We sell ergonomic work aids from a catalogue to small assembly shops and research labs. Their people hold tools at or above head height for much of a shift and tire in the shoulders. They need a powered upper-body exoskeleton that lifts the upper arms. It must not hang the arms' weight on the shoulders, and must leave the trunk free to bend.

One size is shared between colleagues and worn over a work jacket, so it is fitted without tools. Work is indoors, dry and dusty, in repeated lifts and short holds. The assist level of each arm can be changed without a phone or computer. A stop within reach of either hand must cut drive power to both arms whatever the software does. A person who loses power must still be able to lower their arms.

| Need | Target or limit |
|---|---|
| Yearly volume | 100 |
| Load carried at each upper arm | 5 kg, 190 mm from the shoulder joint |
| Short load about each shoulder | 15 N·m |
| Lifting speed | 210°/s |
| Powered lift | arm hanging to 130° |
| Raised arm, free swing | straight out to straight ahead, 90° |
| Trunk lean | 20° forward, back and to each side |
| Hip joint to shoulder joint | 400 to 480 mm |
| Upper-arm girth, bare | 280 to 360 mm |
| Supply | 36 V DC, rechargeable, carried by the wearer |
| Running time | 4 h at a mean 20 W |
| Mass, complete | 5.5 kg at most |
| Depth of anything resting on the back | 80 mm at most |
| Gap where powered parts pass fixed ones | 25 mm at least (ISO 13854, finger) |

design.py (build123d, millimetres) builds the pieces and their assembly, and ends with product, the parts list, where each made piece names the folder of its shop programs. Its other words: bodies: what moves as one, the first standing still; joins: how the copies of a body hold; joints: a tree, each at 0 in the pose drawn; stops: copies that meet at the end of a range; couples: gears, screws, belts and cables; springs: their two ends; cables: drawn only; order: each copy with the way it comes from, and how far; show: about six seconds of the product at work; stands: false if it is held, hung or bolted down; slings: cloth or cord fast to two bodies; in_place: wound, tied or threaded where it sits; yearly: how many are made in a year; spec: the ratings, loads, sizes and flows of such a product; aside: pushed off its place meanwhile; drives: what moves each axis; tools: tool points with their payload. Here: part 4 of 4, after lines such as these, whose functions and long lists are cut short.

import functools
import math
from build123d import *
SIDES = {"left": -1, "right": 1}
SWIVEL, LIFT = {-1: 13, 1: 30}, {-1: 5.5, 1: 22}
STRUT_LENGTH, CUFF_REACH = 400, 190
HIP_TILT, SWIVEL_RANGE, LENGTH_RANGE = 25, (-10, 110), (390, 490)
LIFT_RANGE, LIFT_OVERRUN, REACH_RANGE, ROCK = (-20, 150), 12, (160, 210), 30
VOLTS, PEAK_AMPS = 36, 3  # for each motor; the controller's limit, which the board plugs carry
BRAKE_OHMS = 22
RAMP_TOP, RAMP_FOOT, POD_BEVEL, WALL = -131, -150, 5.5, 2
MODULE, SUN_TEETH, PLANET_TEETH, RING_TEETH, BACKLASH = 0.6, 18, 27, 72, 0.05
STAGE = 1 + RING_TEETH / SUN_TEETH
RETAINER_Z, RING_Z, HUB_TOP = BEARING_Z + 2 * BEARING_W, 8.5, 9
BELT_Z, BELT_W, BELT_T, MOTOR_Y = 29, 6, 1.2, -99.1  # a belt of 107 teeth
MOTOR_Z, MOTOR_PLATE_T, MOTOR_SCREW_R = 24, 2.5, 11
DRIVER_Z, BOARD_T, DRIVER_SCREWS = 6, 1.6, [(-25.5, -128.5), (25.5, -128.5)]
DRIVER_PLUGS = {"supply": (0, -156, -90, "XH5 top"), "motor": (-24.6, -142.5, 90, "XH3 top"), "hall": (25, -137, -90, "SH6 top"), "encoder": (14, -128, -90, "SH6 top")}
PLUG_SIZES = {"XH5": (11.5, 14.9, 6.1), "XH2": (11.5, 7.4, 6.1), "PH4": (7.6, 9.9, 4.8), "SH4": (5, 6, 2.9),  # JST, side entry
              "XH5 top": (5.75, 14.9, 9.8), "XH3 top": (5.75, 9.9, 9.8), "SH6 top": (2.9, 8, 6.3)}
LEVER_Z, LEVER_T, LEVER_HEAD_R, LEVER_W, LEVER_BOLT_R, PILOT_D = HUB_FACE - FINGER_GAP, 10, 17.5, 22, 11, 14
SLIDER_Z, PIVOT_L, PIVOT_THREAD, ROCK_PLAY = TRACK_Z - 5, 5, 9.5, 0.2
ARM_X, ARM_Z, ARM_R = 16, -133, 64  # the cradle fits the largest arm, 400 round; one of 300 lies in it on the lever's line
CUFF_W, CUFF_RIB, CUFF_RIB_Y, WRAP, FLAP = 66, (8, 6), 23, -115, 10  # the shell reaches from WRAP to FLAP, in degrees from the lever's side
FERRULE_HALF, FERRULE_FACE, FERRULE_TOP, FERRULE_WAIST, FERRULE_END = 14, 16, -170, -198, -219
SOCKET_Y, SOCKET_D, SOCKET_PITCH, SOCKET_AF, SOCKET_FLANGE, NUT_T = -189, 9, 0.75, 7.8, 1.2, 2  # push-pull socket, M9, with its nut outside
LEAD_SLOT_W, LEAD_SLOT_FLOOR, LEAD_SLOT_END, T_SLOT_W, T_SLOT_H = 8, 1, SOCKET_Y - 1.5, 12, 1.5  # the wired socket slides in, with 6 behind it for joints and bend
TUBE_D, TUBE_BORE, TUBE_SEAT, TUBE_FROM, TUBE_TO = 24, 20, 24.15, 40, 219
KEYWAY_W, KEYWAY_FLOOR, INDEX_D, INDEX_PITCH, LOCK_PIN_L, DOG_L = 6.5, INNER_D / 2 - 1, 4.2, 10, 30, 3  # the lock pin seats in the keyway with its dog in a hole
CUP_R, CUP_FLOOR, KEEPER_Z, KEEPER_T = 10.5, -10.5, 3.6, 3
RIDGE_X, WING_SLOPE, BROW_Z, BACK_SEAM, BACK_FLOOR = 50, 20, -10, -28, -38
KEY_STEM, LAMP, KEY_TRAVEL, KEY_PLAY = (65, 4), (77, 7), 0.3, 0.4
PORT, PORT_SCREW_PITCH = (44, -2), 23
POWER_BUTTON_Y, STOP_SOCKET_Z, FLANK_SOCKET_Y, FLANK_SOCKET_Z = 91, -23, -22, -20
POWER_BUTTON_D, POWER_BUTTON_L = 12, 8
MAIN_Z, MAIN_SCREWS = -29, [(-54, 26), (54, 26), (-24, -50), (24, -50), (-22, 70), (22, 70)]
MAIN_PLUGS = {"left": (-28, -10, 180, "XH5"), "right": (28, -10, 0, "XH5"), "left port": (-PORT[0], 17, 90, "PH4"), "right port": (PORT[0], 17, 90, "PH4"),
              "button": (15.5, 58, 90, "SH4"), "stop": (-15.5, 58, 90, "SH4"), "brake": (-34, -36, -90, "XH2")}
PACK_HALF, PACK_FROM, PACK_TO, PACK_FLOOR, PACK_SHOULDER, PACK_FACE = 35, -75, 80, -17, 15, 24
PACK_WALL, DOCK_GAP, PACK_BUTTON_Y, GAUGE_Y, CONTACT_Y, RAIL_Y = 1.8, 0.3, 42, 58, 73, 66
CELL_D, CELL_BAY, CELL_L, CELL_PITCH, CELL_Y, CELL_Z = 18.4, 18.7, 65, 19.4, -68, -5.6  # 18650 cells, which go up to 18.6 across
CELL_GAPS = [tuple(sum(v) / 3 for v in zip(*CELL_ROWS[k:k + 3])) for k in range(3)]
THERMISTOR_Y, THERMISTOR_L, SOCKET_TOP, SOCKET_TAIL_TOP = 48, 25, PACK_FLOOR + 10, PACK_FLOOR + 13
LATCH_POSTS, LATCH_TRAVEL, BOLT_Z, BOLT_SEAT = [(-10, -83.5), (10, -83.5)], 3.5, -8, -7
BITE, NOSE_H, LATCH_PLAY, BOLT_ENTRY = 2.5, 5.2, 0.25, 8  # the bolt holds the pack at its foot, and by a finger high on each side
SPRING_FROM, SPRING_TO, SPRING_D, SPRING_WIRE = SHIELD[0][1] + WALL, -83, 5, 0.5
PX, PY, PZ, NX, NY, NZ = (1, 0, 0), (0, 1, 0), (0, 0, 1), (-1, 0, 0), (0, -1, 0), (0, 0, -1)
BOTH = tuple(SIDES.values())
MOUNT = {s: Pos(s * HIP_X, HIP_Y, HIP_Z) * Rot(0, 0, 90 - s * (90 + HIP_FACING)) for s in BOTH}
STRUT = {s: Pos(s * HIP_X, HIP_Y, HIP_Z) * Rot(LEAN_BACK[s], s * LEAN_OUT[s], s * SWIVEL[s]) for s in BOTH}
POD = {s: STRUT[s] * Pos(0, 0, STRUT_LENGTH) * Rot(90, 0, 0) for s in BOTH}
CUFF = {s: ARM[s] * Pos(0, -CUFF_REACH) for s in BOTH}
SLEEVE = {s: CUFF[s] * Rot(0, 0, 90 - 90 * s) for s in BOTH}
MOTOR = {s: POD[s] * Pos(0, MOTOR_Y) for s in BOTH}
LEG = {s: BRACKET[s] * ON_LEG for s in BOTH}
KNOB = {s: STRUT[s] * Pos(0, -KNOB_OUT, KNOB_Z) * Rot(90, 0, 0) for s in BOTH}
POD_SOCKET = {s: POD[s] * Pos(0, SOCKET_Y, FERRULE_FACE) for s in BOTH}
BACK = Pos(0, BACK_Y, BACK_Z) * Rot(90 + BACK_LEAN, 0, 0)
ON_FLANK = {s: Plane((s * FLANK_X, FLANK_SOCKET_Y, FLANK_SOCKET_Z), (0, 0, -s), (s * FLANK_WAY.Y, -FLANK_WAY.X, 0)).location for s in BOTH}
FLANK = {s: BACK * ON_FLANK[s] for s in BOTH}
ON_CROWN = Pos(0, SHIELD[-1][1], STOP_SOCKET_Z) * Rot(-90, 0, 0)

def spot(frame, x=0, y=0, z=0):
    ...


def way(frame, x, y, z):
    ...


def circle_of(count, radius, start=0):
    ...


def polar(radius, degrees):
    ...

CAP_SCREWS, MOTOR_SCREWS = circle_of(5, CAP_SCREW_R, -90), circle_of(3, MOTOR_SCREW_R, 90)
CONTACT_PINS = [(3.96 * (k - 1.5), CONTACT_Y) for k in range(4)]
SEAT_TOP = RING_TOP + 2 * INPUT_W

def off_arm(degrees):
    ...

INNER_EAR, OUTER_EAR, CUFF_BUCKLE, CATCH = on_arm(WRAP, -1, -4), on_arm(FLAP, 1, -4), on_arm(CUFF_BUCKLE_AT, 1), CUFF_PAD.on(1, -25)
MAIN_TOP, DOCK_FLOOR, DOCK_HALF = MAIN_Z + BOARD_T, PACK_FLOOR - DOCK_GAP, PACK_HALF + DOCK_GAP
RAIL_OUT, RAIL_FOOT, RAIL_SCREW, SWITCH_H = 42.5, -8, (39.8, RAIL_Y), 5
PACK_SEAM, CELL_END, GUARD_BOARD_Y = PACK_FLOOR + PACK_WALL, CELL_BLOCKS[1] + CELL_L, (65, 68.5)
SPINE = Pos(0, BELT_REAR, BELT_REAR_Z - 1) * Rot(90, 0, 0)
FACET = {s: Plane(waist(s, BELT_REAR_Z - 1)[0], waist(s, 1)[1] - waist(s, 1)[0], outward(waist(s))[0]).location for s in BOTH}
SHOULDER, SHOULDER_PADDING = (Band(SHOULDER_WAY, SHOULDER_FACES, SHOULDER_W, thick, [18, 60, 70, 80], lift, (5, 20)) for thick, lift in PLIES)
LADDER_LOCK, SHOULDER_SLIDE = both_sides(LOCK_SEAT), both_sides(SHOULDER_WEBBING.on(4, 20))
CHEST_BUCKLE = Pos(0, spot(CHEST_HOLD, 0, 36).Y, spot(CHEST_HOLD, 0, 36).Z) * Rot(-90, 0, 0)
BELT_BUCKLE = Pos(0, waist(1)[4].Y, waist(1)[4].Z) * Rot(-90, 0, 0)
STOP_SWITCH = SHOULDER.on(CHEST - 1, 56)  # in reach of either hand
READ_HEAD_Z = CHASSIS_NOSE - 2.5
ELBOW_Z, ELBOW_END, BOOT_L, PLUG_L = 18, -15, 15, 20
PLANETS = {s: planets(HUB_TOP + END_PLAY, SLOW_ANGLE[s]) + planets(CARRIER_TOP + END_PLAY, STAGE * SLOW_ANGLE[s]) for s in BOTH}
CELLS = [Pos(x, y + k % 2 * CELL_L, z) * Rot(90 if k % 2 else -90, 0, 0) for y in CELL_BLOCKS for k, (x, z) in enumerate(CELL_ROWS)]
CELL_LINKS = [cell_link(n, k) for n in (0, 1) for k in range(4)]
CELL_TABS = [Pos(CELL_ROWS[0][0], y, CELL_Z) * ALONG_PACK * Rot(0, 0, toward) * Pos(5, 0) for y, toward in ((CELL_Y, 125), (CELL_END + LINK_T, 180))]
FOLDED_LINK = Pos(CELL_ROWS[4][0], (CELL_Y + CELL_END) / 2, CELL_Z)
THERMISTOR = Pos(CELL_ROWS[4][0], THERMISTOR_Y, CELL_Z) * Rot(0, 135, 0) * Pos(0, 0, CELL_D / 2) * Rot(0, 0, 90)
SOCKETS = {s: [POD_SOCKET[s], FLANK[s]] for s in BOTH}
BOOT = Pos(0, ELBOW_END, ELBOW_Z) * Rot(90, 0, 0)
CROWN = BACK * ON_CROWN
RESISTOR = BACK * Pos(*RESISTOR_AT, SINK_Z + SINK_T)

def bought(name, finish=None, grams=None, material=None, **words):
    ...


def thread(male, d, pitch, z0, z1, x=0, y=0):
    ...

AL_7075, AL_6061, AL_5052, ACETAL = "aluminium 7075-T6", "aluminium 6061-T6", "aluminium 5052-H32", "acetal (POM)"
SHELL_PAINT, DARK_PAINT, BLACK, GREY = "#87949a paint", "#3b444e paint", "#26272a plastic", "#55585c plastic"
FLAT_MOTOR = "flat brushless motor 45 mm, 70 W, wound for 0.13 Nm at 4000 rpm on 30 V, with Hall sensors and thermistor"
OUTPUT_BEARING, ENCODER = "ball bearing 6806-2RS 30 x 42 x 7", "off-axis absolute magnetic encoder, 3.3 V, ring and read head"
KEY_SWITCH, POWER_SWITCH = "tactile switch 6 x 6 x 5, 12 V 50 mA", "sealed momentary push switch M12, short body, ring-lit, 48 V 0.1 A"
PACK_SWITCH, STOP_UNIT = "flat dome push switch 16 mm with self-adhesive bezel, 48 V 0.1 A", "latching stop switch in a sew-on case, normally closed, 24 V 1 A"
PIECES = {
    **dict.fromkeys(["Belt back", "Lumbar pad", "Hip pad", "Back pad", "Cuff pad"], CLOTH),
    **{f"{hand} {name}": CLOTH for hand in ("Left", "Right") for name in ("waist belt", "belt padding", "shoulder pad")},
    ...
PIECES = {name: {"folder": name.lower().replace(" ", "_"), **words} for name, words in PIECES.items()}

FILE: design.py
PIECES |= {name: bought(standard) for standard, names in {
    "ISO7380 M3x8": ["Plate screw", "Driver screw", "Base screw", "Resistor screw"], "ISO7380 M3x12": ["Mount screw"], "ISO7380 M3x14": ["Bracket screw"],
    "ISO7380 M3x16": ["Keeper screw"], "ISO7380 M3x30": ["Gear screw"], "ISO7380 M4x8": ["Pulley screw"], "ISO7380 M4x12": ["Lever screw"],
    "ISO4762 M3x10": ["Ferrule clamp screw"], "ISO7045 M4x10": ["Foot screw"], "ISO4026 M2.5x6": ["Pulley set screw"],
    "ISO10642 M2x6": ["Encoder screw"], "ISO10642 M2x8": ["Battery screw"], "ISO10642 M3x6": ["Motor screw"], "ISO10642 M4x10": ["Ferrule screw"],
    "TAPPING 2.2x6.5": ["Board screw", "Port screw"], "TAPPING 2.2x9.5": ["Rail screw", "Latch screw", "Heat plate screw"], "TAPPING 2.9x13": ["Shell screw"], "TAPPING 2.9x22": ["Case screw"],
    "ISO10511 M3": ["Tether nut"], "ISO2338 3x8": ["Rocker pin", "Lever dowel", "Retainer dowel"], "ISO2338 3x16": ["Guide pin", "Stud pin"],
    "INSERT M2x3": ["Cap insert", "Battery insert"], "INSERT M3x6": ["Yoke insert"], "ISO7089 M4": ["Pulley washer"],
    "BEARING 688": ["Input bearing outer", "Input bearing inner"]}.items() for name in names}
PIECES |= {
    "Cap screw": bought("ISO10642 M2x5", "blackened steel"),
    "Collar screw": bought("ISO4762 M3x8", "blackened steel"),
    "Tether screw": bought("ISO7380 M3x10", "zinc steel"),
    "Yoke screw": bought("ISO7380 M3x14", "blackened steel"),
    **dict.fromkeys(["Tether washer", "Case washer"], bought("wide washer 3.2 x 9 x 0.8, ISO 7093", "stainless steel", 0.35, "stainless steel 304")),
    "Lock pin": bought("dog point set screw M6 x 30, ISO 4028, with a nylon locking patch", "#1a5fd0 paint", 5.4, "steel", threads=[thread(True, 6, 1, 0, DOG_L + 1 - LOCK_PIN_L)]),
    "Shoulder screw": bought("shoulder screw 6 x 5, M5", "blackened steel", 4.8, "steel", threads=[thread(True, 5, 0.8, -PIVOT_L, -PIVOT_L - PIVOT_THREAD)]),
    "Carriage screw": bought("flat knurled thumb screw M3 x 12, head 12 x 2.5", "blackened steel", 2.9, "steel", threads=[thread(True, 3, 0.5, 0, -12)]),
    "Motor post": bought("hexagon spacer M3 x 22, male-female", "aluminium", 1.5, "aluminium", threads=[thread(True, 3, 0.5, 0, -6), thread(False, 3, 0.5, 22, 13)]),
    "Foot post": bought("hexagon spacer M4 x 18, male-female", "aluminium", 2, "aluminium", threads=[thread(True, 4, 0.7, 0, -8), thread(False, 4, 0.7, 18, 9)]),
    "Hub pin": bought("hardened dowel pin 4 m6 x 10, ISO 8734", "steel", 1, "bearing steel 100Cr6"),
    "Carrier pin": bought("hardened dowel pin 4 m6 x 8, ISO 8734", "steel", 0.8, "bearing steel 100Cr6"),
    "Tether sleeve": bought("spacer sleeve 3.2 x 4.5 x 1.6", "brass", 0.1, "brass"),
    "Pulley shim": bought("spacer ring 8 x 10.4 x 1.5", "steel", 0.4, "steel"),
    **dict.fromkeys(["Planet bush", "Pilot bush"], bought("sintered bronze bush 4 x 6 x 5", "bronze", 0.55, "sintered bronze")),
    "Guide bush": bought("polymer plain bush 18 x 20 x 45", GREY, 3, "PA6"),
    "Carbon tube": bought("carbon fibre tube 24 x 2, cut to 179, chamfered, notched and drilled", "#2c2d2f plastic", 38, "carbon fibre"),
    "Output bearing outer": bought(OUTPUT_BEARING, "steel", 17, "bearing steel 100Cr6"),
    "Output bearing inner": bought(OUTPUT_BEARING, "steel", 9, "bearing steel 100Cr6"),
    "Motor stator": bought(FLAT_MOTOR, "aluminium", 90, threads=[thread(False, 3, 0.5, MOTOR_Z, MOTOR_Z - 4.5, x, y) for x, y in MOTOR_SCREWS]),
    "Motor rotor": bought(FLAT_MOTOR, "steel", 57),
    "Toothed belt": bought("toothed belt HTD 321-3M-6", "black rubber", 5, "rubber"),
    "Encoder ring": bought(ENCODER, "blackened steel", 10),
    "Encoder head": bought(ENCODER, "green plastic", 1),
    "Lead socket": bought("push-pull panel socket M9, nut outside, 5 pins, keyed, 60 V 6 A", "chrome", 4, "brass", threads=[thread(True, SOCKET_D, SOCKET_PITCH, NUT_T, -WALL)]),
    "Lead socket nut": bought("panel nut M9 x 0.75", "chrome", 0.7, "brass", threads=[thread(False, SOCKET_D, SOCKET_PITCH, 0, 2)]),
    "Elbow plug": bought("push-pull elbow plug, 5 pins, keyed, 60 V 6 A", "chrome", 13, "brass"),
    "Stop socket": bought("push-pull panel socket M7, 2 pins, keyed, 60 V 5 A", "chrome", 2, "brass", threads=[thread(True, 7, 0.5, 0, -9)]),
    "Stop socket nut": bought("panel nut M7 x 0.5", "chrome", 0.5, "brass", threads=[thread(False, 7, 0.5, 0, 2)]),
    "Stop plug": bought("push-pull straight plug, 2 pins, keyed, 60 V 5 A", "chrome", 5, "brass"),
    "Plug boot": bought("bend relief for a cable of 4", "black rubber", 0.3, "rubber"),
    "Stop switch": bought(STOP_UNIT, BLACK, 14),
    "Stop button": bought(STOP_UNIT, "#c0281e plastic", 3),
    "Power switch": bought(POWER_SWITCH, "#4a55d8 plastic", 4, threads=[thread(True, POWER_BUTTON_D, 0.75, 0, -POWER_BUTTON_L)]),
    "Panel nut": bought("panel nut M12 x 0.75", "chrome", 1, "brass", threads=[thread(False, POWER_BUTTON_D, 0.75, 0, 2)]),
    "Power switch cap": bought(POWER_SWITCH, "chrome", 1),
    "Battery switch": bought(PACK_SWITCH, "#e8e8ea plastic", 2),
    "Battery switch cap": bought(PACK_SWITCH, "#c0443e plastic", 0.5),
    "Key switch": bought(KEY_SWITCH, BLACK, 0.25),
    "Key switch plunger": bought(KEY_SWITCH, BLACK, 0.05),
    "Charge gauge": bought("LED bar 13 x 3, 3 V 10 mA", "#e8e8ea plastic", 0.3),
    "Port socket": bought("XT30 (2+2) socket, 60 V 15 A", "#c9a24e plastic", 1.5),
    "Supply connector": bought("JST XH header with keyed plug, 5 pins, 3 A", "white plastic", 1),
    "Driver connector": bought("JST XH top-entry header with keyed plug, 5 pins, 3 A", "white plastic", 1),
    "Brake connector": bought("JST XH header with keyed plug, 2 pins, 3 A", "white plastic", 0.5),
    "Brake resistor": bought(f"thick-film pulse resistor TO-247, {BRAKE_OHMS} ohm, rated 100 W", BLACK, 4),
    "Motor connector": bought("JST XH top-entry header with keyed plug, 3 pins, 3 A", "white plastic", 0.7),
    "Port connector": bought("JST PH header with keyed plug, 4 pins, 2 A", "white plastic", 0.4),
    "Sensor connector": bought("JST SH top-entry header with keyed plug, 6 pins, 1 A", "white plastic", 0.2),
    "Switch connector": bought("JST SH header with keyed plug, 4 pins, 1 A", "white plastic", 0.2),
    "Cell": bought("lithium-ion cell 18650, 3.6 V 3000 mAh, steel can", "#3a7fc2 paint", 46, "steel DC01"),
    "Dock plug": bought("battery blade plug, 4 pins, 60 V 10 A", BLACK, 3),
    "Battery socket": bought("battery blade socket, 4 pins, 60 V 10 A", BLACK, 3),
    "Protection board": bought("10S lithium protection board, 36 V 10 A, with fuse and thermistor", "green plastic", 9),
    "Cell thermistor": bought("thin-film NTC thermistor 10 kohm, 25 x 3.6 x 0.5, insulated", "#c98a2e plastic", 0.1),
    "Cell link": bought("nickel-plated steel strip 6 x 0.2 x 25", "steel", 0.24, "steel DC01"),
    "Cell tab": bought("nickel-plated steel strip 6 x 0.2 x 16", "steel", 0.15, "steel DC01"),
    "Folded link": bought("nickel-plated steel strip 6 x 0.2 x 28", "steel", 0.26, "steel DC01"),
    "Terminal ring": bought("self-adhesive fish-paper insulating ring 17.6 x 10 x 0.3", "#3f6b52 paper", 0.05, "card"),
    "Belt buckle": bought("dual-adjust side-release buckle for webbing of 50", BLACK, 24, ACETAL),
    "Chest buckle": bought("dual-adjust side-release buckle for webbing of 20", BLACK, 7, ACETAL),
    "Cuff buckle": bought("dual-adjust side-release buckle for webbing of 25", BLACK, 9, ACETAL),
    "Shoulder slide": bought("three-bar slide clip for webbing of 25", "aluminium", 2.5, "aluminium"),
    "Ladder lock": bought("sew-on ladder lock for webbing of 25", BLACK, 3, ACETAL),
    "Cuff catch": bought("sew-on magnetic snap 20, magnet half", GREY, 3, "PA6"),
    "Catch plate": bought("self-adhesive steel disc 14 x 1.4", "zinc steel", 1.7, "steel DC01"),
    **dict.fromkeys(["Left belt cord", "Right belt cord"], bought("braided polyester cord 4 x 500", "#f07a2c cord", 5, "fabric")),
    "Cord end": bought("sew-on cord clamp for cord of 4", GREY, 0.8, ACETAL),
    "Cord lock": bought("sew-on lever clamp for cord of 4", GREY, 1.5, ACETAL),
}


def copies(name, first, last=None):
    return [f"{name}-{k}" for k in (range(1, first + 1) if last is None else range(first, last + 1))]


def of(s, *names, each=1):
    """The copies on one side of pieces that have so many on each."""
    first = each * (s > 0) + 1
    return [copy for name in names for copy in copies(name, first, first + each - 1)]


def put(names, frame=None, toward=(0, 0, 1), travel=60):
    step = {"put": [names] if isinstance(names, str) else list(names)}
    return step if frame is None else {**step, "from": way(frame, *toward), "travel": travel}


def threaded(name):
    # Limp cloth is laid in place or threaded, then sewn
    return {"put": [name], "in_place": "threaded"}


def group(name, *steps):
    return {"group": name, "steps": list(steps)}


def joint(name, kind, on, moves, frame, axis=(0, 0, 1), **words):
    return {"name": name, "type": kind, "on": on, "moves": moves, "at": frame.position, "axis": way(frame, *axis), **words}


def run(body, frame, *stations):
    """Points of a cable as (x, y, z, heading)."""
    return [[body, spot(frame, x, y, z), way(frame, *heading)] for x, y, z, heading in stations]


def cable(d, through, finish="black rubber"):
    return {"d": d, "finish": finish, "through": through}


def twin(d, body, frame, *stations):
    """Two wires side by side, out and back."""
    return [cable(d, run(body, frame * Pos(k * 0.55 * d, 0), *stations), finish) for k, finish in ((-1, "black plastic"), (1, "red plastic"))]


def pod_lead(body, frame, across, *stations):
    """Supply and return, and between them a sleeve with the CAN pair and the enable line."""
    return [cable(d, run(body, frame * Pos(Vector(across) * 1.5 * k), *stations), f"{colour} plastic") for k, d, colour in ((-1, 1.3, "black"), (0, 1.6, "grey"), (1, 1.3, "red"))]


def side_bodies(hand, s):
    one, some = functools.partial(of, s), lambda each, *names: of(s, *names, each=each)
    return {
        f"{hand} strut": one("Ball stud", "Stop ring", "Stud pin", "Inner tube", "Tube guide", "Guide pin"),
        f"{hand} pod": one("Carbon tube", "Guide bush", "Lock collar", "Ferrule", "Chassis", "Bearing retainer", "Retainer dowel", "Ring gear", "Gear cover", "Motor plate", "Motor stator", "Toothed belt", "Encoder head",
                           "Driver board", "Foot post", "Pod base", "Hub seal", "Pod gasket", "Pod cover", "Foot screw", "Pod cap", "Honeycomb guard", "Tether bracket")
        + some(2, "Collar screw", "Ferrule clamp screw", "Output bearing outer", "Input bearing outer", "Stop pad", "Encoder screw", "Driver screw", "Base screw", "Bracket screw")
        + some(3, "Motor screw", "Tether washer", "Tether sleeve", "Tether screw", "Tether nut") + some(4, "Ferrule screw", "Motor post", "Plate screw", "Shell screw") + some(5, "Cap insert", "Cap screw") + some(6, "Gear screw")
        + some(2, "Lead socket", "Lead socket nut", "Elbow plug", "Plug boot")[::2] + one("Driver connector", "Motor connector") + some(2, "Sensor connector")
        + [f"{hand.title()} tether-1"],
        f"{hand} knob": one("Lock knob", "Lock pin"),
        f"{hand} arm": one("Output hub", "Lever dowel", "Pilot bush", "Encoder ring", "Arm lever") + some(2, "Output bearing inner") + some(3, "Hub pin") + some(6, "Lever screw"),
        f"{hand} carrier": one("Slow sun", "Planet carrier") + some(3, "Carrier pin"),
        f"{hand} input": one("Input sun", "Pulley shim", "Big pulley", "Pulley washer", "Pulley screw") + some(2, "Input bearing inner"),
        f"{hand} rotor": one("Motor rotor", "Small pulley", "Pulley set screw"),
        **{f"{hand} planet {k}": list(pair) for k, pair in enumerate(zip(some(6, "Planet"), some(6, "Planet bush")), 1)},
        f"{hand} carriage": one("Cuff slider", "Carriage plate", "Shoulder screw") + some(2, "Carriage screw", "Rocker pin"),
        f"{hand} cuff": one("Cuff shell", "Cuff pad", "Inner cuff strap", "Outer cuff strap", "Cuff buckle", "Cuff catch", "Catch plate"),
        f"{hand} key": [f"{hand.title()} key-1", *one("Light pipe", "Key switch plunger")],
    }


def from_pose(span, drawn):
    return [end - drawn for end in span]


def side_joints(hand, s):
    pod, arm, unlocked = f"{hand} pod", f"{hand} arm", (DOG_L + 0.5) * 360
    return [
        # Nothing locks the ball at any lift; only its full range needs the arm raised, because a hanging cuff meets the straps on the wearer's trunk
        joint(f"{hand} hip", "ball", "harness", f"{hand} strut", STRUT[s], holds_by="load", after={f"{hand} lift": 120},
              range={"tilt": [-HIP_TILT, HIP_TILT], "lean": [-HIP_TILT, HIP_TILT], "turn": sorted(s * a for a in from_pose(SWIVEL_RANGE, SWIVEL[s]))}),
        joint(f"{hand} length", "slide", f"{hand} strut", pod, STRUT[s] * Pos(0, 0, TUBE_FROM), range=from_pose(LENGTH_RANGE, STRUT_LENGTH), after={f"{hand} lock": unlocked}, holds_by=of(s, "Lock pin", "Inner tube")),
        joint(f"{hand} lock", "screw", pod, f"{hand} knob", KNOB[s], pitch=1, range=[0, 14 * 360], comes_out=True),
        joint(f"{hand} lift", "hinge", pod, arm, POD[s], (0, 0, s), range=from_pose(LIFT_RANGE, LIFT[s])),
        joint(f"{hand} carrier", "hinge", arm, f"{hand} carrier", POD[s] * Pos(0, 0, HUB_TOP), (0, 0, s)),
        joint(f"{hand} input", "hinge", pod, f"{hand} input", POD[s] * Pos(0, 0, SEAT_TOP), (0, 0, s)),
        joint(f"{hand} rotor", "hinge", pod, f"{hand} rotor", MOTOR[s] * Pos(0, 0, MOTOR_Z), (0, 0, s)),
        *[joint(f"{hand} planet {k}", "hinge", arm if k < 4 else f"{hand} carrier", f"{hand} planet {k}", POD[s] * place, (0, 0, s)) for k, place in enumerate(PLANETS[s], 1)],
        joint(f"{hand} reach", "slide", arm, f"{hand} carriage", CUFF[s] * Pos(0, 0, LEVER_Z), NY, range=from_pose(REACH_RANGE, CUFF_REACH), holds_by=of(s, "Carriage plate", "Arm lever")),
        joint(f"{hand} rocker", "hinge", f"{hand} carriage", f"{hand} cuff", CUFF[s] * Pos(0, 0, SLIDER_Z), (0, 0, s), range=[-ROCK, ROCK], holds_by="load"),
        # The key lies loose on the switch, whose plunger shares only the inward stroke
        joint(f"{hand} key", "slide", "harness", f"{hand} key", BACK * Pos(s * KEY_STEM[0], KEY_STEM[1], MAIN_TOP + SWITCH_H), NZ, range=[-KEY_PLAY, KEY_TRAVEL], holds_by=of(s, "Key switch", "Key switch plunger")),
    ]


def side_stops(hand, s):
    short, long = from_pose(LENGTH_RANGE, STRUT_LENGTH)
    return [
        {"joint": f"{hand} length", "at": short, "between": of(s, "Lock collar", "Stop ring")},
        {"joint": f"{hand} length", "at": long, "between": of(s, "Guide bush", "Tube guide")},
        *[{"joint": f"{hand} reach", "at": end, "between": of(s, "Cuff slider", "Arm lever")} for end in from_pose(REACH_RANGE, CUFF_REACH)],
        *[{"joint": f"{hand} rocker", "at": end, "between": [*of(s, "Cuff shell"), of(s, "Rocker pin", each=2)[0]]} for end in (-ROCK, ROCK)],
        {"joint": f"{hand} key", "at": -KEY_PLAY, "between": [f"{hand.title()} key-1", "Back cover-1"]},
        {"joint": f"{hand} key", "at": KEY_TRAVEL, "between": of(s, "Key switch plunger", "Key switch")},
    ]


def side_couples(hand, s):
    spin, wheels = -RING_TEETH / PLANET_TEETH, of(s, "Planet", each=6)
    return [
        *[{"follows": f"{hand} planet {k + 1}", "drive": f"{hand} lift", "ratio": spin, "between": [wheels[k], *of(s, "Ring gear")]} for k in range(3)],
        {"follows": f"{hand} carrier", "drive": f"{hand} planet 1", "ratio": -PLANET_TEETH / SUN_TEETH, "between": [*of(s, "Slow sun"), wheels[0]]},
        *[{"follows": f"{hand} planet {k + 1}", "drive": f"{hand} carrier", "ratio": spin * STAGE / (STAGE - 1), "between": [wheels[k], *of(s, "Ring gear")]} for k in range(3, 6)],
        {"follows": f"{hand} input", "drive": f"{hand} planet 4", "ratio": STAGE / spin, "between": [*of(s, "Input sun"), wheels[3]]},
        {"follows": f"{hand} rotor", "drive": f"{hand} input", "between": of(s, "Small pulley", "Big pulley"), "belt": of(s, "Toothed belt")[0]},
    ]


def side_joins(hand, s):
    own = lambda name: f"{hand.title()} {name}-1"
    pairs = [("Ball stud", 1, "Inner tube", "glue"), ("Stud pin", 1, "Inner tube", "press"), ("Guide pin", 1, "Inner tube", "press"), ("Guide bush", 1, "Carbon tube", "glue"),
             ("Lock collar", 1, "Carbon tube", "glue"), ("Ferrule", 1, "Carbon tube", "clamp"), ("Lock pin", 1, "Lock knob", "glue"),
             ("Output bearing inner", 2, "Output hub", "press"), ("Input bearing inner", 2, "Input sun", "press"), ("Input bearing outer", 2, "Gear cover", "press"),
             ("Stop pad", 2, "Bearing retainer", "press"), ("Retainer dowel", 1, "Chassis", "press"), ("Lever dowel", 1, "Output hub", "press"), ("Hub pin", 3, "Output hub", "press"), ("Pilot bush", 1, "Output hub", "press"),
             ("Slow sun", 1, "Planet carrier", "press"), ("Carrier pin", 3, "Planet carrier", "press"), ("Hub seal", 1, "Pod base", "glue"), ("Cap insert", 5, "Pod cover", "press"),
             ("Rocker pin", 2, "Cuff slider", "press"), ("Encoder ring", 1, "Output hub", "glue"), ("Pod gasket", 1, "Pod base", "glue"), ("Port socket", 1, "Port bezel", "glue"),
             ("Cuff pad", 1, "Cuff shell", "glue"), ("Hip pad", 1, "Backing plate", "glue"),  # self-adhesive hook and loop: the pads peel off the screws that they cover
             ("Inner cuff strap", 1, "Cuff shell", "sew"), ("Outer cuff strap", 1, "Cuff shell", "sew"),  # the stitches close a loop round the shell's bar
             ("Cuff catch", 1, "Cuff pad", "sew"), ("Catch plate", 1, "Outer cuff strap", "glue"), ("Catch plate", 1, "Cuff catch", "magnet"),
             ("Driver connector", 1, "Driver board", "solder"), ("Motor connector", 1, "Driver board", "solder"), ("Sensor connector", 2, "Driver board", "solder")]
    # Buckles open, and straps hold by friction round a bar; they are drawn shut and set for one wearer
    loops = [(*of(s, "Front strap"), "Belt buckle-1"), (own("side strap"), *of(s, "Ladder lock")), (own("chest strap"), "Chest buckle-1"),
             *[(strap, *of(s, "Cuff buckle")) for strap in of(s, "Inner cuff strap", "Outer cuff strap")], (own("shoulder webbing"), own("yoke")), (own("belt cord"), *of(s, "Cord guide"))]
    seams = [(own("shoulder strap"), "Back pad-1"), (own("side strap"), "Mesh panel-1"), (own("strap tail"), "Back pad-1"),
             (own("hip webbing"), *of(s, "Adjuster frame")),  # the stitches close a loop round the bar
             *[(copy, own("shoulder strap")) for copy in (own("shoulder webbing"), own("chest strap"), *of(s, "Ladder lock"))],
             *[(copy, "Belt back-1") for copy in of(s, "Cord guide", "Spine webbing")],
             *[(copy, own("waist belt")) for copy in [own("hip webbing"), *of(s, "Belt stiffener", "Front strap", "Cord end", "Cord lock")]]]
    return [
        *[[copy, *of(s, other), how] for name, each, other, how in pairs for copy in of(s, name, each=each)],
        # A push-pull plug latches in its socket, and its boot is snapped over its back nut
        *[[a, b, how] for name, other, each, how in (("Planet bush", "Planet", 6, "press"), ("Elbow plug", "Lead socket", 2, "press"), ("Plug boot", "Elbow plug", 2, "glue"))
          for a, b in zip(of(s, name, each=each), of(s, other, each=each))],
        *[[a, b, "sew"] for a, b in seams], *[[a, b, "tie"] for a, b in loops], [*of(s, "Shoulder slide"), own("shoulder webbing"), "clamp"], *[[copy, own("belt cord"), "clamp"] for copy in of(s, "Cord end", "Cord lock")],
        *[[copy, "Back cover-1", "press"] for copy in of(s, "Yoke insert", each=3)],  # these and the cap's inserts are knurled, and melted in
        [*of(s, "Light pipe"), own("key"), "glue"], [own("shoulder pad"), own("shoulder strap"), "glue"], [own("belt padding"), own("waist belt"), "glue"],
        *[[copy, "Main board-1", "solder"] for copy in of(s, "Key switch", "Port connector", "Switch connector", "Supply connector")],
    ]


def side_steps(hand, s):
    """One pod with its lever and strut, built aside."""
    one, some = functools.partial(of, s), lambda each, *names: of(s, *names, each=each)
    pod, strut = POD[s], STRUT[s]
    front, rear = (lambda names: put(names, pod)), (lambda names: put(names, pod, NZ))
    wheels = [[group(f"{hand} planet {k}", put(wheel), front(bush)), front(f"@{hand} planet {k}")] for k, (wheel, bush) in enumerate(zip(some(6, "Planet"), some(6, "Planet bush")), 1)]
    return group(
        f"{hand} side",
        put(one("Chassis")), front(one("Retainer dowel")),
        *map(front, zip(some(2, "Output bearing outer"), some(2, "Output bearing inner"))),
        front(one("Bearing retainer")), front(some(2, "Stop pad")),
        group(f"{hand} hub", put(one("Output hub")), front(some(3, "Hub pin")), front(one("Pilot bush")), rear(one("Lever dowel"))), front(f"@{hand} hub"),
        front(one("Ring gear")), *sum(wheels[:3], []),
        group(f"{hand} carrier", put(one("Planet carrier")), front(some(3, "Carrier pin")), rear(one("Slow sun"))), front(f"@{hand} carrier"), *sum(wheels[3:], []),
        group(f"{hand} input", put(one("Gear cover")), *map(rear, zip(some(2, "Input bearing outer"), some(2, "Input bearing inner"))), rear(one("Input sun"))), front(f"@{hand} input"),
        front(some(6, "Gear screw")), *map(front, one("Pulley shim", "Big pulley", "Pulley washer", "Pulley screw", "Ferrule")), rear(some(4, "Ferrule screw")),
        sideways(some(2, "Lead socket")[0], (pod, (0, 26, 0)), (pod, (0, 0, 40))), front(some(2, "Lead socket nut")[0]),
        group(f"{hand} driver", put(one("Driver board")), front(one("Driver connector", "Motor connector") + some(2, "Sensor connector"))), front(f"@{hand} driver"),
        front(some(2, "Driver screw")), front(one("Foot post")), *map(front, some(4, "Motor post")),
        group(f"{hand} motor", put(one("Motor plate")), rear(one("Motor stator", "Motor rotor")), front(some(3, "Motor screw"))), front(f"@{hand} motor"), front(some(4, "Plate screw")),
        *map(front, one("Toothed belt", "Small pulley")), put(one("Pulley set screw"), pod, PX),
        *map(rear, one("Encoder ring", "Encoder head")), rear(some(2, "Encoder screw")),
        rear(one("Pod base")), rear(some(2, "Base screw")), rear(one("Hub seal")), front(one("Pod gasket")),
        group(f"{hand} cover", put(one("Pod cover")), front(some(5, "Cap insert"))), front(f"@{hand} cover"), rear(some(4, "Shell screw")),
        *map(front, one("Foot screw", "Pod cap")), front(some(5, "Cap screw")), rear(one("Honeycomb guard")),
        group(f"{hand} tether", put(f"{hand.title()} tether-1"), put(one("Tether bracket"), LEG[s], PY),
              *[put(some(3, name), LEG[s], PZ, 12) for name in ("Tether sleeve", "Tether washer", "Tether screw")], put(some(3, "Tether nut"), LEG[s], NZ, 10)),
        rear(f"@{hand} tether"), rear(some(2, "Bracket screw")),
        group(f"{hand} strut", put(one("Carbon tube")), put(one("Guide bush"), strut, NZ), put(one("Lock collar"), strut, NZ), put(some(2, "Collar screw"), strut, NY),
              group(f"{hand} slide", put(one("Inner tube")), put(one("Tube guide"), strut), put(one("Guide pin"), strut, PX)), put(f"@{hand} slide", strut, PZ, 220),
              group(f"{hand} knob", put(one("Lock knob")), put(one("Lock pin"), KNOB[s], NZ)), put(f"@{hand} knob", KNOB[s]),
              group(f"{hand} ball", put(one("Ball stud")), put(one("Ball keeper"), strut), put(one("Stop ring"), strut)), put(f"@{hand} ball", strut, NZ), put(one("Stud pin"), strut, PX)),
        put(f"@{hand} strut", strut, NZ), put(some(2, "Ferrule clamp screw"), pod, NX),
        group(f"{hand} lever", put(one("Arm lever")),
              group(f"{hand} slider", put(one("Cuff slider")), rear(some(2, "Rocker pin"))), rear(f"@{hand} slider"), front(one("Carriage plate")), front(some(2, "Carriage screw")), *map(rear, one("Cuff shell", "Shoulder screw")),
              group(f"{hand} sleeve", put(one("Cuff pad")), put(one("Cuff catch"), SLEEVE[s] * CATCH), put(one("Catch plate"), SLEEVE[s] * CATCH, PY)), put(f"@{hand} sleeve", SLEEVE[s], -off_arm((WRAP + FLAP) / 2)),
              put(one("Cuff buckle"), SLEEVE[s] * CUFF_BUCKLE), *map(threaded, one("Inner cuff strap", "Outer cuff strap"))),
        rear(f"@{hand} lever"), rear(some(6, "Lever screw")),
    )


def belt_steps(hand, s):
    own = lambda name: threaded(f"{hand.title()} {name}-1")
    return [own("waist belt"), own("belt padding"), put(of(s, "Cord guide"), SPINE), put(of(s, "Spine webbing"), SPINE), put(of(s, "Adjuster frame"), FACET[s]), own("hip webbing"),
            put(of(s, "Belt stiffener"), MOUNT[s], (1, 0.5 * s, 0)), put(of(s, "Cord end", "Cord lock"), MOUNT[s], PX), own("belt cord")]

def strap_steps(hand, s):
    own = lambda name: threaded(f"{hand.title()} {name}-1")
    return [own("shoulder strap"), own("shoulder pad"), put(of(s, "Ladder lock"), LADDER_LOCK[s]), own("side strap"), own("strap tail")]


def buckle_steps(name, frame, *straps):
    return group(name.lower(), put(f"{name}-1"), *map(threaded, straps)), put(f"@{name.lower()}", frame)


def mount_steps(hand, s):
    from_inside = (MOUNT[s], (-25, 0, 0)), (MOUNT[s], (0, 0, -80))
    return [group(f"{hand} mount", put(of(s, "Hip mount")), put(of(s, "Ball cup"), MOUNT[s])), put(f"@{hand} mount", MOUNT[s], PX),
            sideways(*of(s, "Backing plate"), *from_inside), put(of(s, "Mount screw", each=4), MOUNT[s], PX), sideways(*of(s, "Hip pad"), *from_inside)]


def joining_steps(hand, s):
    own = lambda name: f"{hand.title()} {name}-1"
    plugs = [[group(f"{hand} plug {k}", put(plug), put(boot, frame * BOOT)), put(f"@{hand} plug {k}", frame, PZ, 20)]
             for k, (plug, boot, frame) in enumerate(zip(of(s, "Elbow plug", each=2), of(s, "Plug boot", each=2), SOCKETS[s]), 1)]
    return [
        side_steps(hand, s), sideways(f"@{hand} side", (MOUNT[s], (0, 0, KEEPER_Z + 0.2)), (BACK, (0, 14, 1)), (MOUNT[s], (160, -s * 120, 0))), put(of(s, "Keeper screw", each=2), MOUNT[s], NZ, 30),
        put(own("yoke"), BACK), put(of(s, "Yoke screw", each=3), BACK), put(of(s, "Shoulder slide"), SHOULDER_SLIDE[s]), threaded(own("shoulder webbing")), *sum(plugs, []),
    ]


def outside(names):
    return put(names, BACK)


def inside(names):
    return put(names, BACK, NZ)


def sideways(names, *moves):
    return {"put": [names], "path": [spot(frame, *move) - frame.position for frame, move in moves]}


def cell_block(n):
    """Five cells with their rings, pushed into one holder, and a second put over them; then the links are welded on."""
    first, second = copies("Cell holder", 2 * n + 1, 2 * n + 2)
    cells = [step for k in range(5 * n + 1, 5 * n + 6) for step in (group(f"cell {k}", put(f"Cell-{k}"), put(f"Terminal ring-{k}", BACK * CELLS[k - 1])), put(f"@cell {k}", BACK, PY, 80))]
    links = [put(f"Cell link-{4 * n + k + 1}", BACK, NY if (n + k) % 2 else PY) for k in range(4)]
    return group(f"block {n + 1}", put(first), *cells, put(second, BACK, PY), *links, put(f"Cell tab-{n + 1}", BACK, PY if n else NY), put(f"Cell insulator-{2 * n + 1}", BACK, PY if n else NY))


BACK_UNIT_STEPS = group(
    "back unit",
    put("Back cover-1"), outside(copies("Yoke insert", 6)), outside(copies("Dock rail", 2)), inside(copies("Rail screw", 2)),
    outside(copies("Port bezel", 2)), outside(copies("Port socket", 2)), outside(copies("Port screw", 4)),
    sideways("Latch bolt-1", (BACK, (0, -BOLT_ENTRY, 0)), (BACK, (0, 0, -40))), outside("Latch slider-1"), inside(copies("Latch screw", 2)), inside("Latch spring-1"),
    outside(["Power switch-1", "Power switch cap-1"]), inside("Panel nut-1"),
    *[step for s in BOTH for step in (inside(of(s, "Lead socket", each=2)[1]), put(of(s, "Lead socket nut", each=2)[1], FLANK[s]))],
    put("Stop socket-1", CROWN), sideways("Stop socket nut-1", (CROWN, (0, 0, -7.5)), (BACK, (0, 0, -30))),
    *[step for hand, s in SIDES.items() for step in (group(f"{hand} key", put(f"{hand.title()} key-1"), outside(of(s, "Light pipe"))), inside(f"@{hand} key"))],
    group("main board", put("Main board-1"), outside("Dock plug-1"), inside([*copies("Supply connector", 2), *copies("Port connector", 2), *copies("Switch connector", 2), "Brake connector-1"]),
          *[outside(of(s, "Key switch", "Key switch plunger")) for s in BOTH]), inside("@main board"),
    inside(copies("Board screw", 6)),
    group("brake", put("Heat plate-1"), outside("Brake resistor-1"), outside("Resistor screw-1")), inside("@brake"), inside(copies("Heat plate screw", 2)),
    # The seven leads come round the board's edge, and are plugged and checked in the open
    inside("Back base-1"),
)
BATTERY_STEPS = group(
    "battery",
    put("Battery case-1"), inside(copies("Battery insert", 4)), outside(["Battery switch-1", "Battery switch cap-1"]), outside("Charge gauge-1"),
    group("cells", cell_block(0), put("@block 1"), put("Folded link-1", BACK, PY), put("Cell insulator-2", BACK, NX), cell_block(1), put("@block 2", BACK, PY), put("Cell thermistor-1", BACK * THERMISTOR)),
    inside("@cells"), inside("Protection board-1"), inside("Battery socket-1"),
    group("battery lid", put("Battery lid-1"), outside(copies("Cell pad", 2))), inside("@battery lid"), inside(copies("Battery screw", 4)),
)
LATCH = ["Latch slider-1", "Latch bolt-1", *copies("Latch screw", 2)]
SERIES_CELLS, SERIES_LINKS = copies("Cell", 5) + copies("Cell", 6, 10)[::-1], [*copies("Cell link", 4), "Folded link-1", *copies("Cell link", 5, 8)[::-1], "Cell tab-2"]
SERIES = ["Cell tab-1", *[copy for pair in zip(SERIES_CELLS, SERIES_LINKS) for copy in pair]]

COIL_R, COIL_TURNS, LEAD_D = 5, 13, 4  # supply cores of 0.34 mm2


def mouth(plugs, name, z):
    """Where a lead enters its plug: a top-entry one on the face z of a board, or a side-entry one under it."""
    x, y, facing, kind = plugs[name]
    (dx, dy), (length, _, height) = polar(1, facing), PLUG_SIZES[kind]
    return (x, y, z + height, NZ) if "top" in kind else (x + dx * length / 2, y + dy * length / 2, z - height / 2, (-dx, -dy, 0))


def coiled_lead(hand, s):
    start, end = (frame * BOOT * Pos(0, 0, BOOT_L) for frame in (FLANK[s], POD_SOCKET[s]))
    inward = (start.position - end.position).normalized()
    a, b = spot(start, 0, 0, 13) - inward * 12, spot(end, 0, 0, 8) + inward * 18
    beside = (a - start.position).cross(b - a).normalized()
    a -= beside * COIL_R
    coil = Plane(a, (b - a).cross(beside).cross(b - a), b - a).location
    pitch = (b - a).length / COIL_TURNS
    turns = [(*polar(COIL_R, 90 * k), pitch * k / 4, (*polar(2 * math.pi * COIL_R, 90 * k + 90), pitch)) for k in range(4 * COIL_TURNS - 1)]
    return cable(LEAD_D, run("harness", start, (0, 0, -BOOT_L, PZ), (0, 0, 0, PZ)) + run("harness", coil, *turns) + run(f"{hand} pod", end, (0, 0, 0, NZ), (0, 0, -BOOT_L, NZ)))


def sense_leads(gap, *links):
    """From the middle of each link into a gap between three cells, and along it to the protection board."""
    leads = []
    for lane, k in zip(circle_of(3, 0.55, 90), links):
        tap, x, z = CELL_LINKS[k].position, gap[0] + lane[0], gap[1] + lane[1]
        toward = (Vector(x, tap.Y, z) - tap).normalized()
        leads.append(cable(0.8, run("battery", BACK, (*(tap + toward * 3), toward), (x, tap.Y + 1.2, z, PY), (x, GUARD_BOARD_Y[0], z, PY)), "white plastic"))
    return leads


def side_cables(hand, s):
    pod, driver, tab = functools.partial(run, f"{hand} pod", POD[s]), lambda name: mouth(DRIVER_PLUGS, name, DRIVER_Z + BOARD_T), (MOTOR_Y + 24, MOTOR_Z - 5.8)
    return [
        coiled_lead(hand, s),
        *pod_lead(f"{hand} pod", POD[s], PX, (0, SOCKET_Y, FERRULE_FACE - 9, NZ), (0, SOCKET_Y + 5, LEAD_SLOT_FLOOR + 1, PY), (0, FERRULE_TOP - 1, 12, (0, 1, 1.6)), (0, -161, 22.5, PY), driver("supply")),
        cable(2.4, pod((-14, *tab, NX), (-29.6, -84, 17, NY), (-29.6, -115, 17, NY), (-24.6, -135, 24.9, NY), driver("motor")), "yellow plastic"),
        cable(1.8, pod((14, *tab, PX), (29.6, -84, 19.5, NY), (29.6, -117, 20, NY), (25, -131, 19.9, NY), driver("hall")), "blue plastic"),
        cable(1.6, pod((0, -29, READ_HEAD_Z + 1.2, NY), (0, -39, -5, PZ), (5, -50, 6, (0.6, -1, 0.1)), (29.3, -82, 8, NY), (29.3, -116, 12, NY), (25.5, -122, 15, (-1, -0.6, 0.7)),
                       (18.4, -125.7, 18.9, (-1, -0.5, 0)), driver("encoder")), "grey plastic"),
        *pod_lead("harness", BACK, PY, (*spot(ON_FLANK[s], 0, 0, -9), way(ON_FLANK[s], *NZ)), (s * 53, -13, MAIN_Z - 3, (-s, 0.25, 0)), mouth(MAIN_PLUGS, hand, MAIN_Z)),
        cable(2, run("harness", BACK * Pos(s * PORT[0], 0), (0, PORT[1], -10, NZ), (0, 8, -19, PY), (0, 33, -19, PY), (0, 39.2, -25.2, NZ), (0, 33, -31.4, NY))
              + run("harness", BACK, mouth(MAIN_PLUGS, f"{hand} port", MAIN_Z)), "red plastic"),
    ]


def thermistor_leads():
    """Past the protection board's end to the socket's third contact, and to its minus."""
    (sense, _), (minus, _) = CONTACT_PINS[2:]
    ends = {-1: [(20, 70.3, -6, (-1, 0, 0.4)), (5, 70.3, -1, NX), (sense, CONTACT_Y, SOCKET_TAIL_TOP, NZ)], 1: [(21, CONTACT_Y, -6.5, (-1, 0, 0.4)), (minus + 0.4, CONTACT_Y, SOCKET_TAIL_TOP - 1.5, NX)]}
    return [cable(0.6, run("battery", BACK * THERMISTOR, (THERMISTOR_L / 2, 0.9 * k, 0.3, PX), (THERMISTOR_L / 2 + 5, 0.9 * k, 0.4, PX)) + run("battery", BACK, *ends[k]), "yellow plastic") for k in BOTH]


CABLES = [
    *[one for side in SIDES.items() for one in side_cables(*side)],
    *[wire for x in (-1, 1) for wire in twin(0.9, "harness", BACK * Pos(x, 0), (3, POWER_BUTTON_Y - 2, BROW_Z - POWER_BUTTON_L, NZ), (10, 79, MAIN_Z - 2, (0.6, -1, 0)), mouth(MAIN_PLUGS, "button", MAIN_Z))],
    *twin(0.9, "harness", BACK, (*spot(ON_CROWN, 0, 0, -9), NY), (-8, 79, MAIN_Z - 2, (-0.7, -1, 0)), mouth(MAIN_PLUGS, "stop", MAIN_Z)),
    cable(LEAD_D, run("harness", CROWN, (0, 0, PLUG_L, PZ), (0, 0, PLUG_L + BOOT_L, PZ)) + run("harness", Location(), (20, -84, 480, (0.6, 1, 0.05))) + run("harness", SHOULDER.on(2, 34), (0, 14, 3.4, (1, -0.25, 0)))
          + run("harness", STOP_SWITCH, (-22, 0, 5, PX), (-12, 0, 5, PX)), "#f07a2c rubber"),
    *[cable(1.3, run("harness", RESISTOR, (-21, -5 * s, 2.6, NX)) + run("harness", BACK * Pos(-1.25 * s, 0), (-35, -68, -23.4, PY), (-34.5, -57, -27.7, (0, 1, -1.3)), mouth(MAIN_PLUGS, "brake", MAIN_Z)), "white plastic") for s in BOTH],
    cable(1.8, run("battery", BACK, (*spot(CELL_TABS[0], 7.5), PY), (-26.5, -58, 5, PY), (-25, 54.5, 5, PY), (-22.5, GUARD_BOARD_Y[0], 5, PY))),
    cable(1.8, run("battery", BACK, (*spot(CELL_TABS[1], 6.5), PY), (-24, sum(GUARD_BOARD_Y) / 2, CELL_Z, PX)), "red plastic"),
    *[cable(1.8, run("battery", BACK, (s * 20, GUARD_BOARD_Y[1], 8, PY), (s * 14.5, CONTACT_Y + 1.5, 6, (-s, 0, -0.4)), (*pin, SOCKET_TAIL_TOP, NZ)), colour)
      for s, pin, colour in ((-1, CONTACT_PINS[0], "red plastic"), (1, CONTACT_PINS[3], "black rubber"))],
    *thermistor_leads(),
    *[lead for gap, links in zip(CELL_GAPS, ((0, 4, 5), (1, 2), (3, 6, 7))) for lead in sense_leads(gap, *links)],
    cable(0.8, run("battery", BACK, (*spot(FOLDED_LINK, 11, 0, 3), PZ), (26.5, 8, 5, PY), (25, 54.5, 5, PY), (22.5, GUARD_BOARD_Y[0], 5, PY)), "white plastic"),
    *twin(0.8, "battery", BACK, (0, PACK_BUTTON_Y, PACK_FACE - 3.5, NZ), (0, 47, 17.4, PY), (0, 56, 16.3, PY), (0, 62, 16.3, PY), (0, GUARD_BOARD_Y[0] + 0.8, 14, NZ)),
    *twin(0.8, "battery", BACK, (0, GAUGE_Y, PACK_FACE - 3, NZ), (0, 61.5, 17.5, PY), (0, 63.5, 17.5, PY), (0, GUARD_BOARD_Y[0] + 2.4, 14, NZ)),
]

product = {
    "name": "Powered shoulder-assist exoskeleton",
    "yearly": 100,
    "pieces": PIECES,
    "bodies": {
        "harness": ["Belt back-1"],
        **{name: body for side in SIDES.items() for name, body in side_bodies(*side).items()},
        "latch": LATCH,
        "battery": ["Battery case-1", "Battery lid-1", "Protection board-1", "Cell thermistor-1", "Battery socket-1", "Battery switch-1", "Battery switch cap-1", "Charge gauge-1", *SERIES,
                    *copies("Battery insert", 4), *copies("Battery screw", 4), *copies("Cell pad", 2), *copies("Terminal ring", 10), *copies("Cell holder", 4), *copies("Cell insulator", 3)],
    },
    "joins": [
        *[join for side in SIDES.items() for join in side_joins(*side)],
        *[[a, b, "sew"] for a, b in (("Mesh panel-1", "Belt back-1"), ("Back stiffener-1", "Mesh panel-1"), ("Back pad-1", "Back stiffener-1"), ("Side strap tail-1", "Mesh panel-1"), ("Stop switch-1", "Right shoulder strap-1"))],
        *[[a, b, "weld"] for a, b in zip(SERIES, SERIES[1:])],  # spot welds; the folded link is drawn as it lies after folding
        *[[copy, "Battery case-1", "press"] for copy in copies("Battery insert", 4)],  # knurled, and melted in
        *[[copy, "Battery lid-1", "glue"] for copy in copies("Cell pad", 2)], *[[ring, cell, "glue"] for ring, cell in zip(copies("Terminal ring", 10), copies("Cell", 10))],
        *[[holder, cell, "glue"] for n in (0, 1) for holder in copies("Cell holder", 2 * n + 1, 2 * n + 2) for cell in copies("Cell", 5 * n + 1, 5 * n + 5)],
        *[[card, f"Cell link-{k}", "glue"] for card, k in zip(copies("Cell insulator", 3), (2, 1, 6))],  # self-adhesive
        *[[copy, "Battery case-1", "glue"] for copy in ("Battery switch-1", "Charge gauge-1", "Protection board-1", "Battery socket-1")], ["Cell thermistor-1", "Cell-10", "glue"],
        ["Battery socket-1", "Battery lid-1", "glue"], *[[copy, "Main board-1", "solder"] for copy in ("Dock plug-1", "Brake connector-1")], ["Lumbar pad-1", "Belt back-1", "glue"],
        ["Stop plug-1", "Stop socket-1", "press"], ["Plug boot-5", "Stop plug-1", "glue"],  # latched and snapped on, like the elbow plugs
    ],
    "joints": [
        *[one for side in SIDES.items() for one in side_joints(*side)],
        joint("latch", "slide", "harness", "latch", BACK * Pos(0, SPRING_TO, BOLT_Z), NY, range=[0, LATCH_TRAVEL]),
        joint("battery", "slide", "harness", "battery", BACK, range=[0, 40], after={"latch": LATCH_TRAVEL}, comes_out=True, holds_by=["Latch bolt-1", "Battery case-1"]),
    ],
    "stops": [*[stop for side in SIDES.items() for stop in side_stops(*side)], *[{"joint": "latch", "at": end, "between": ["Latch slider-1", "Back cover-1"]} for end in (0, LATCH_TRAVEL)]],
    "couples": [couple for side in SIDES.items() for couple in side_couples(*side)],
    "springs": [{"copy": "Latch spring-1", "from": ["harness", spot(BACK, 0, SPRING_FROM, BOLT_Z)], "to": ["latch", spot(BACK, 0, SPRING_TO, BOLT_Z)]}],
    "slings": [[f"{hand.title()} tether-1", "harness", f"{hand} pod"] for hand in SIDES],
    # 0.13 Nm x 114 x 0.8 at 2.3 A and 4000 rpm; the peak is held to 3 A. The payload at full reach takes 10.6 Nm and 2 A; the thermistor lowers the limit as the winding warms.
    # The encoder's zero is taught in a jig, with the lever along the strut, and the controller slows the lift over the last 15 degrees of its range.
    "drives": [{"joint": f"{hand} lift", "by": of(s, "Motor stator", "Motor rotor"), "rated": 11.8, "peak": 15.5, "speed": 210, "brake": False} for hand, s in SIDES.items()],
    "tools": [{"on": of(s, "Cuff shell")[0], "at": spot(SLEEVE[s], ARM_X, 0, ARM_Z), "payload_kg": 5} for s in BOTH],
    # Rails: 36 V, 6 A at the peak, from the pack (protection board, fuse) through the dock plug, the main board's fuse and its power switch, which the
    #   brow button turns on and the controller holds; on to each pod through the motor switch and a slow fuse of 3.15 A. A chopper and the braking resistor take what the motors
    #   feed back when the pack doesn't. 3.3 V, 0.3 A, from a 60 V step-down converter on each board.
    # Cells: both ends and all nine junctions have a lead to the protection board. Dock contacts: plus, spare, cell thermistor, minus; the controller reads the
    #   thermistor against 10k, and derates drive and regeneration by it.
    # Each motor: its pod's driver board (three-phase bridge, 5 A), by a three-core lead; Hall sensors and thermistor by a six-core lead.
    # Each encoder head: its driver board's SPI input, by a six-core lead. There are no brakes and no fans; inertial sensors sit on the boards.
    # Each driver board: 36 V, return, CAN pair and enable, by flank socket, coiled lead and ferrule socket.
    # Stop switch: by the orange lead; it opens the motor switch, which cuts the supply of both pods, and puts both bridges to sleep. Level keys and lamps are on the main board. Ports: 36 V and CAN, a lead each.
    "cables": CABLES,
    "order": [
        put("Lumbar pad-1"), {"put": ["Belt back-1"], "in_place": "wound"},  # the two plies are laminated flat
        *[step for side in SIDES.items() for step in belt_steps(*side)],
        *buckle_steps("Belt buckle", BELT_BUCKLE, *copies("Front strap", 2)),
        put("Mesh panel-1", Location()), inside("Back stiffener-1"), inside("Back pad-1"), threaded("Side strap tail-1"),
        *[step for side in SIDES.items() for step in strap_steps(*side)],
        *buckle_steps("Chest buckle", CHEST_BUCKLE, "Left chest strap-1", "Right chest strap-1"), put(["Stop switch-1", "Stop button-1"], STOP_SWITCH),
        *[step for side in SIDES.items() for step in mount_steps(*side)],
        BACK_UNIT_STEPS, outside("@back unit"), inside(copies("Case washer", 4)), inside(copies("Case screw", 4)),
        *[step for side in SIDES.items() for step in joining_steps(*side)],
        put("Stop plug-1", CROWN), put("Plug boot-5", CROWN),
        BATTERY_STEPS, {**outside("@battery"), "aside": dict.fromkeys(LATCH, way(BACK, *NY) * LATCH_TRAVEL)},
    ],
    "show": [
        {"move": {"left lift": 45, "right lift": 35, "left hip.turn": -15, "right hip.turn": 5, "left hip.tilt": -2, "right hip.lean": -2}, "seconds": 1.2},
        {"move": {"left lift": 124, "right lift": 112, "left hip.turn": -42, "right hip.turn": 25, "left rocker": 12, "right rocker": 12}, "seconds": 1.6},
        {"move": {"left lift": 90, "right lift": 125}, "seconds": 0.8},
        {"move": {"left lift": 135, "right lift": 85}, "seconds": 0.8},
        {"move": {f"{hand} {axis}": 0 for hand in SIDES for axis in ("lift", "hip.turn", "hip.tilt", "hip.lean", "rocker")}, "seconds": 1.8},
    ],
    "stands": False,
    "spec": {"grams": 4850, "volts": VOLTS, "watts": 20, "run_hours": 4, "loads": [{"joint": f"{hand} lift", "newton_metres": 15} for hand in SIDES]},
}
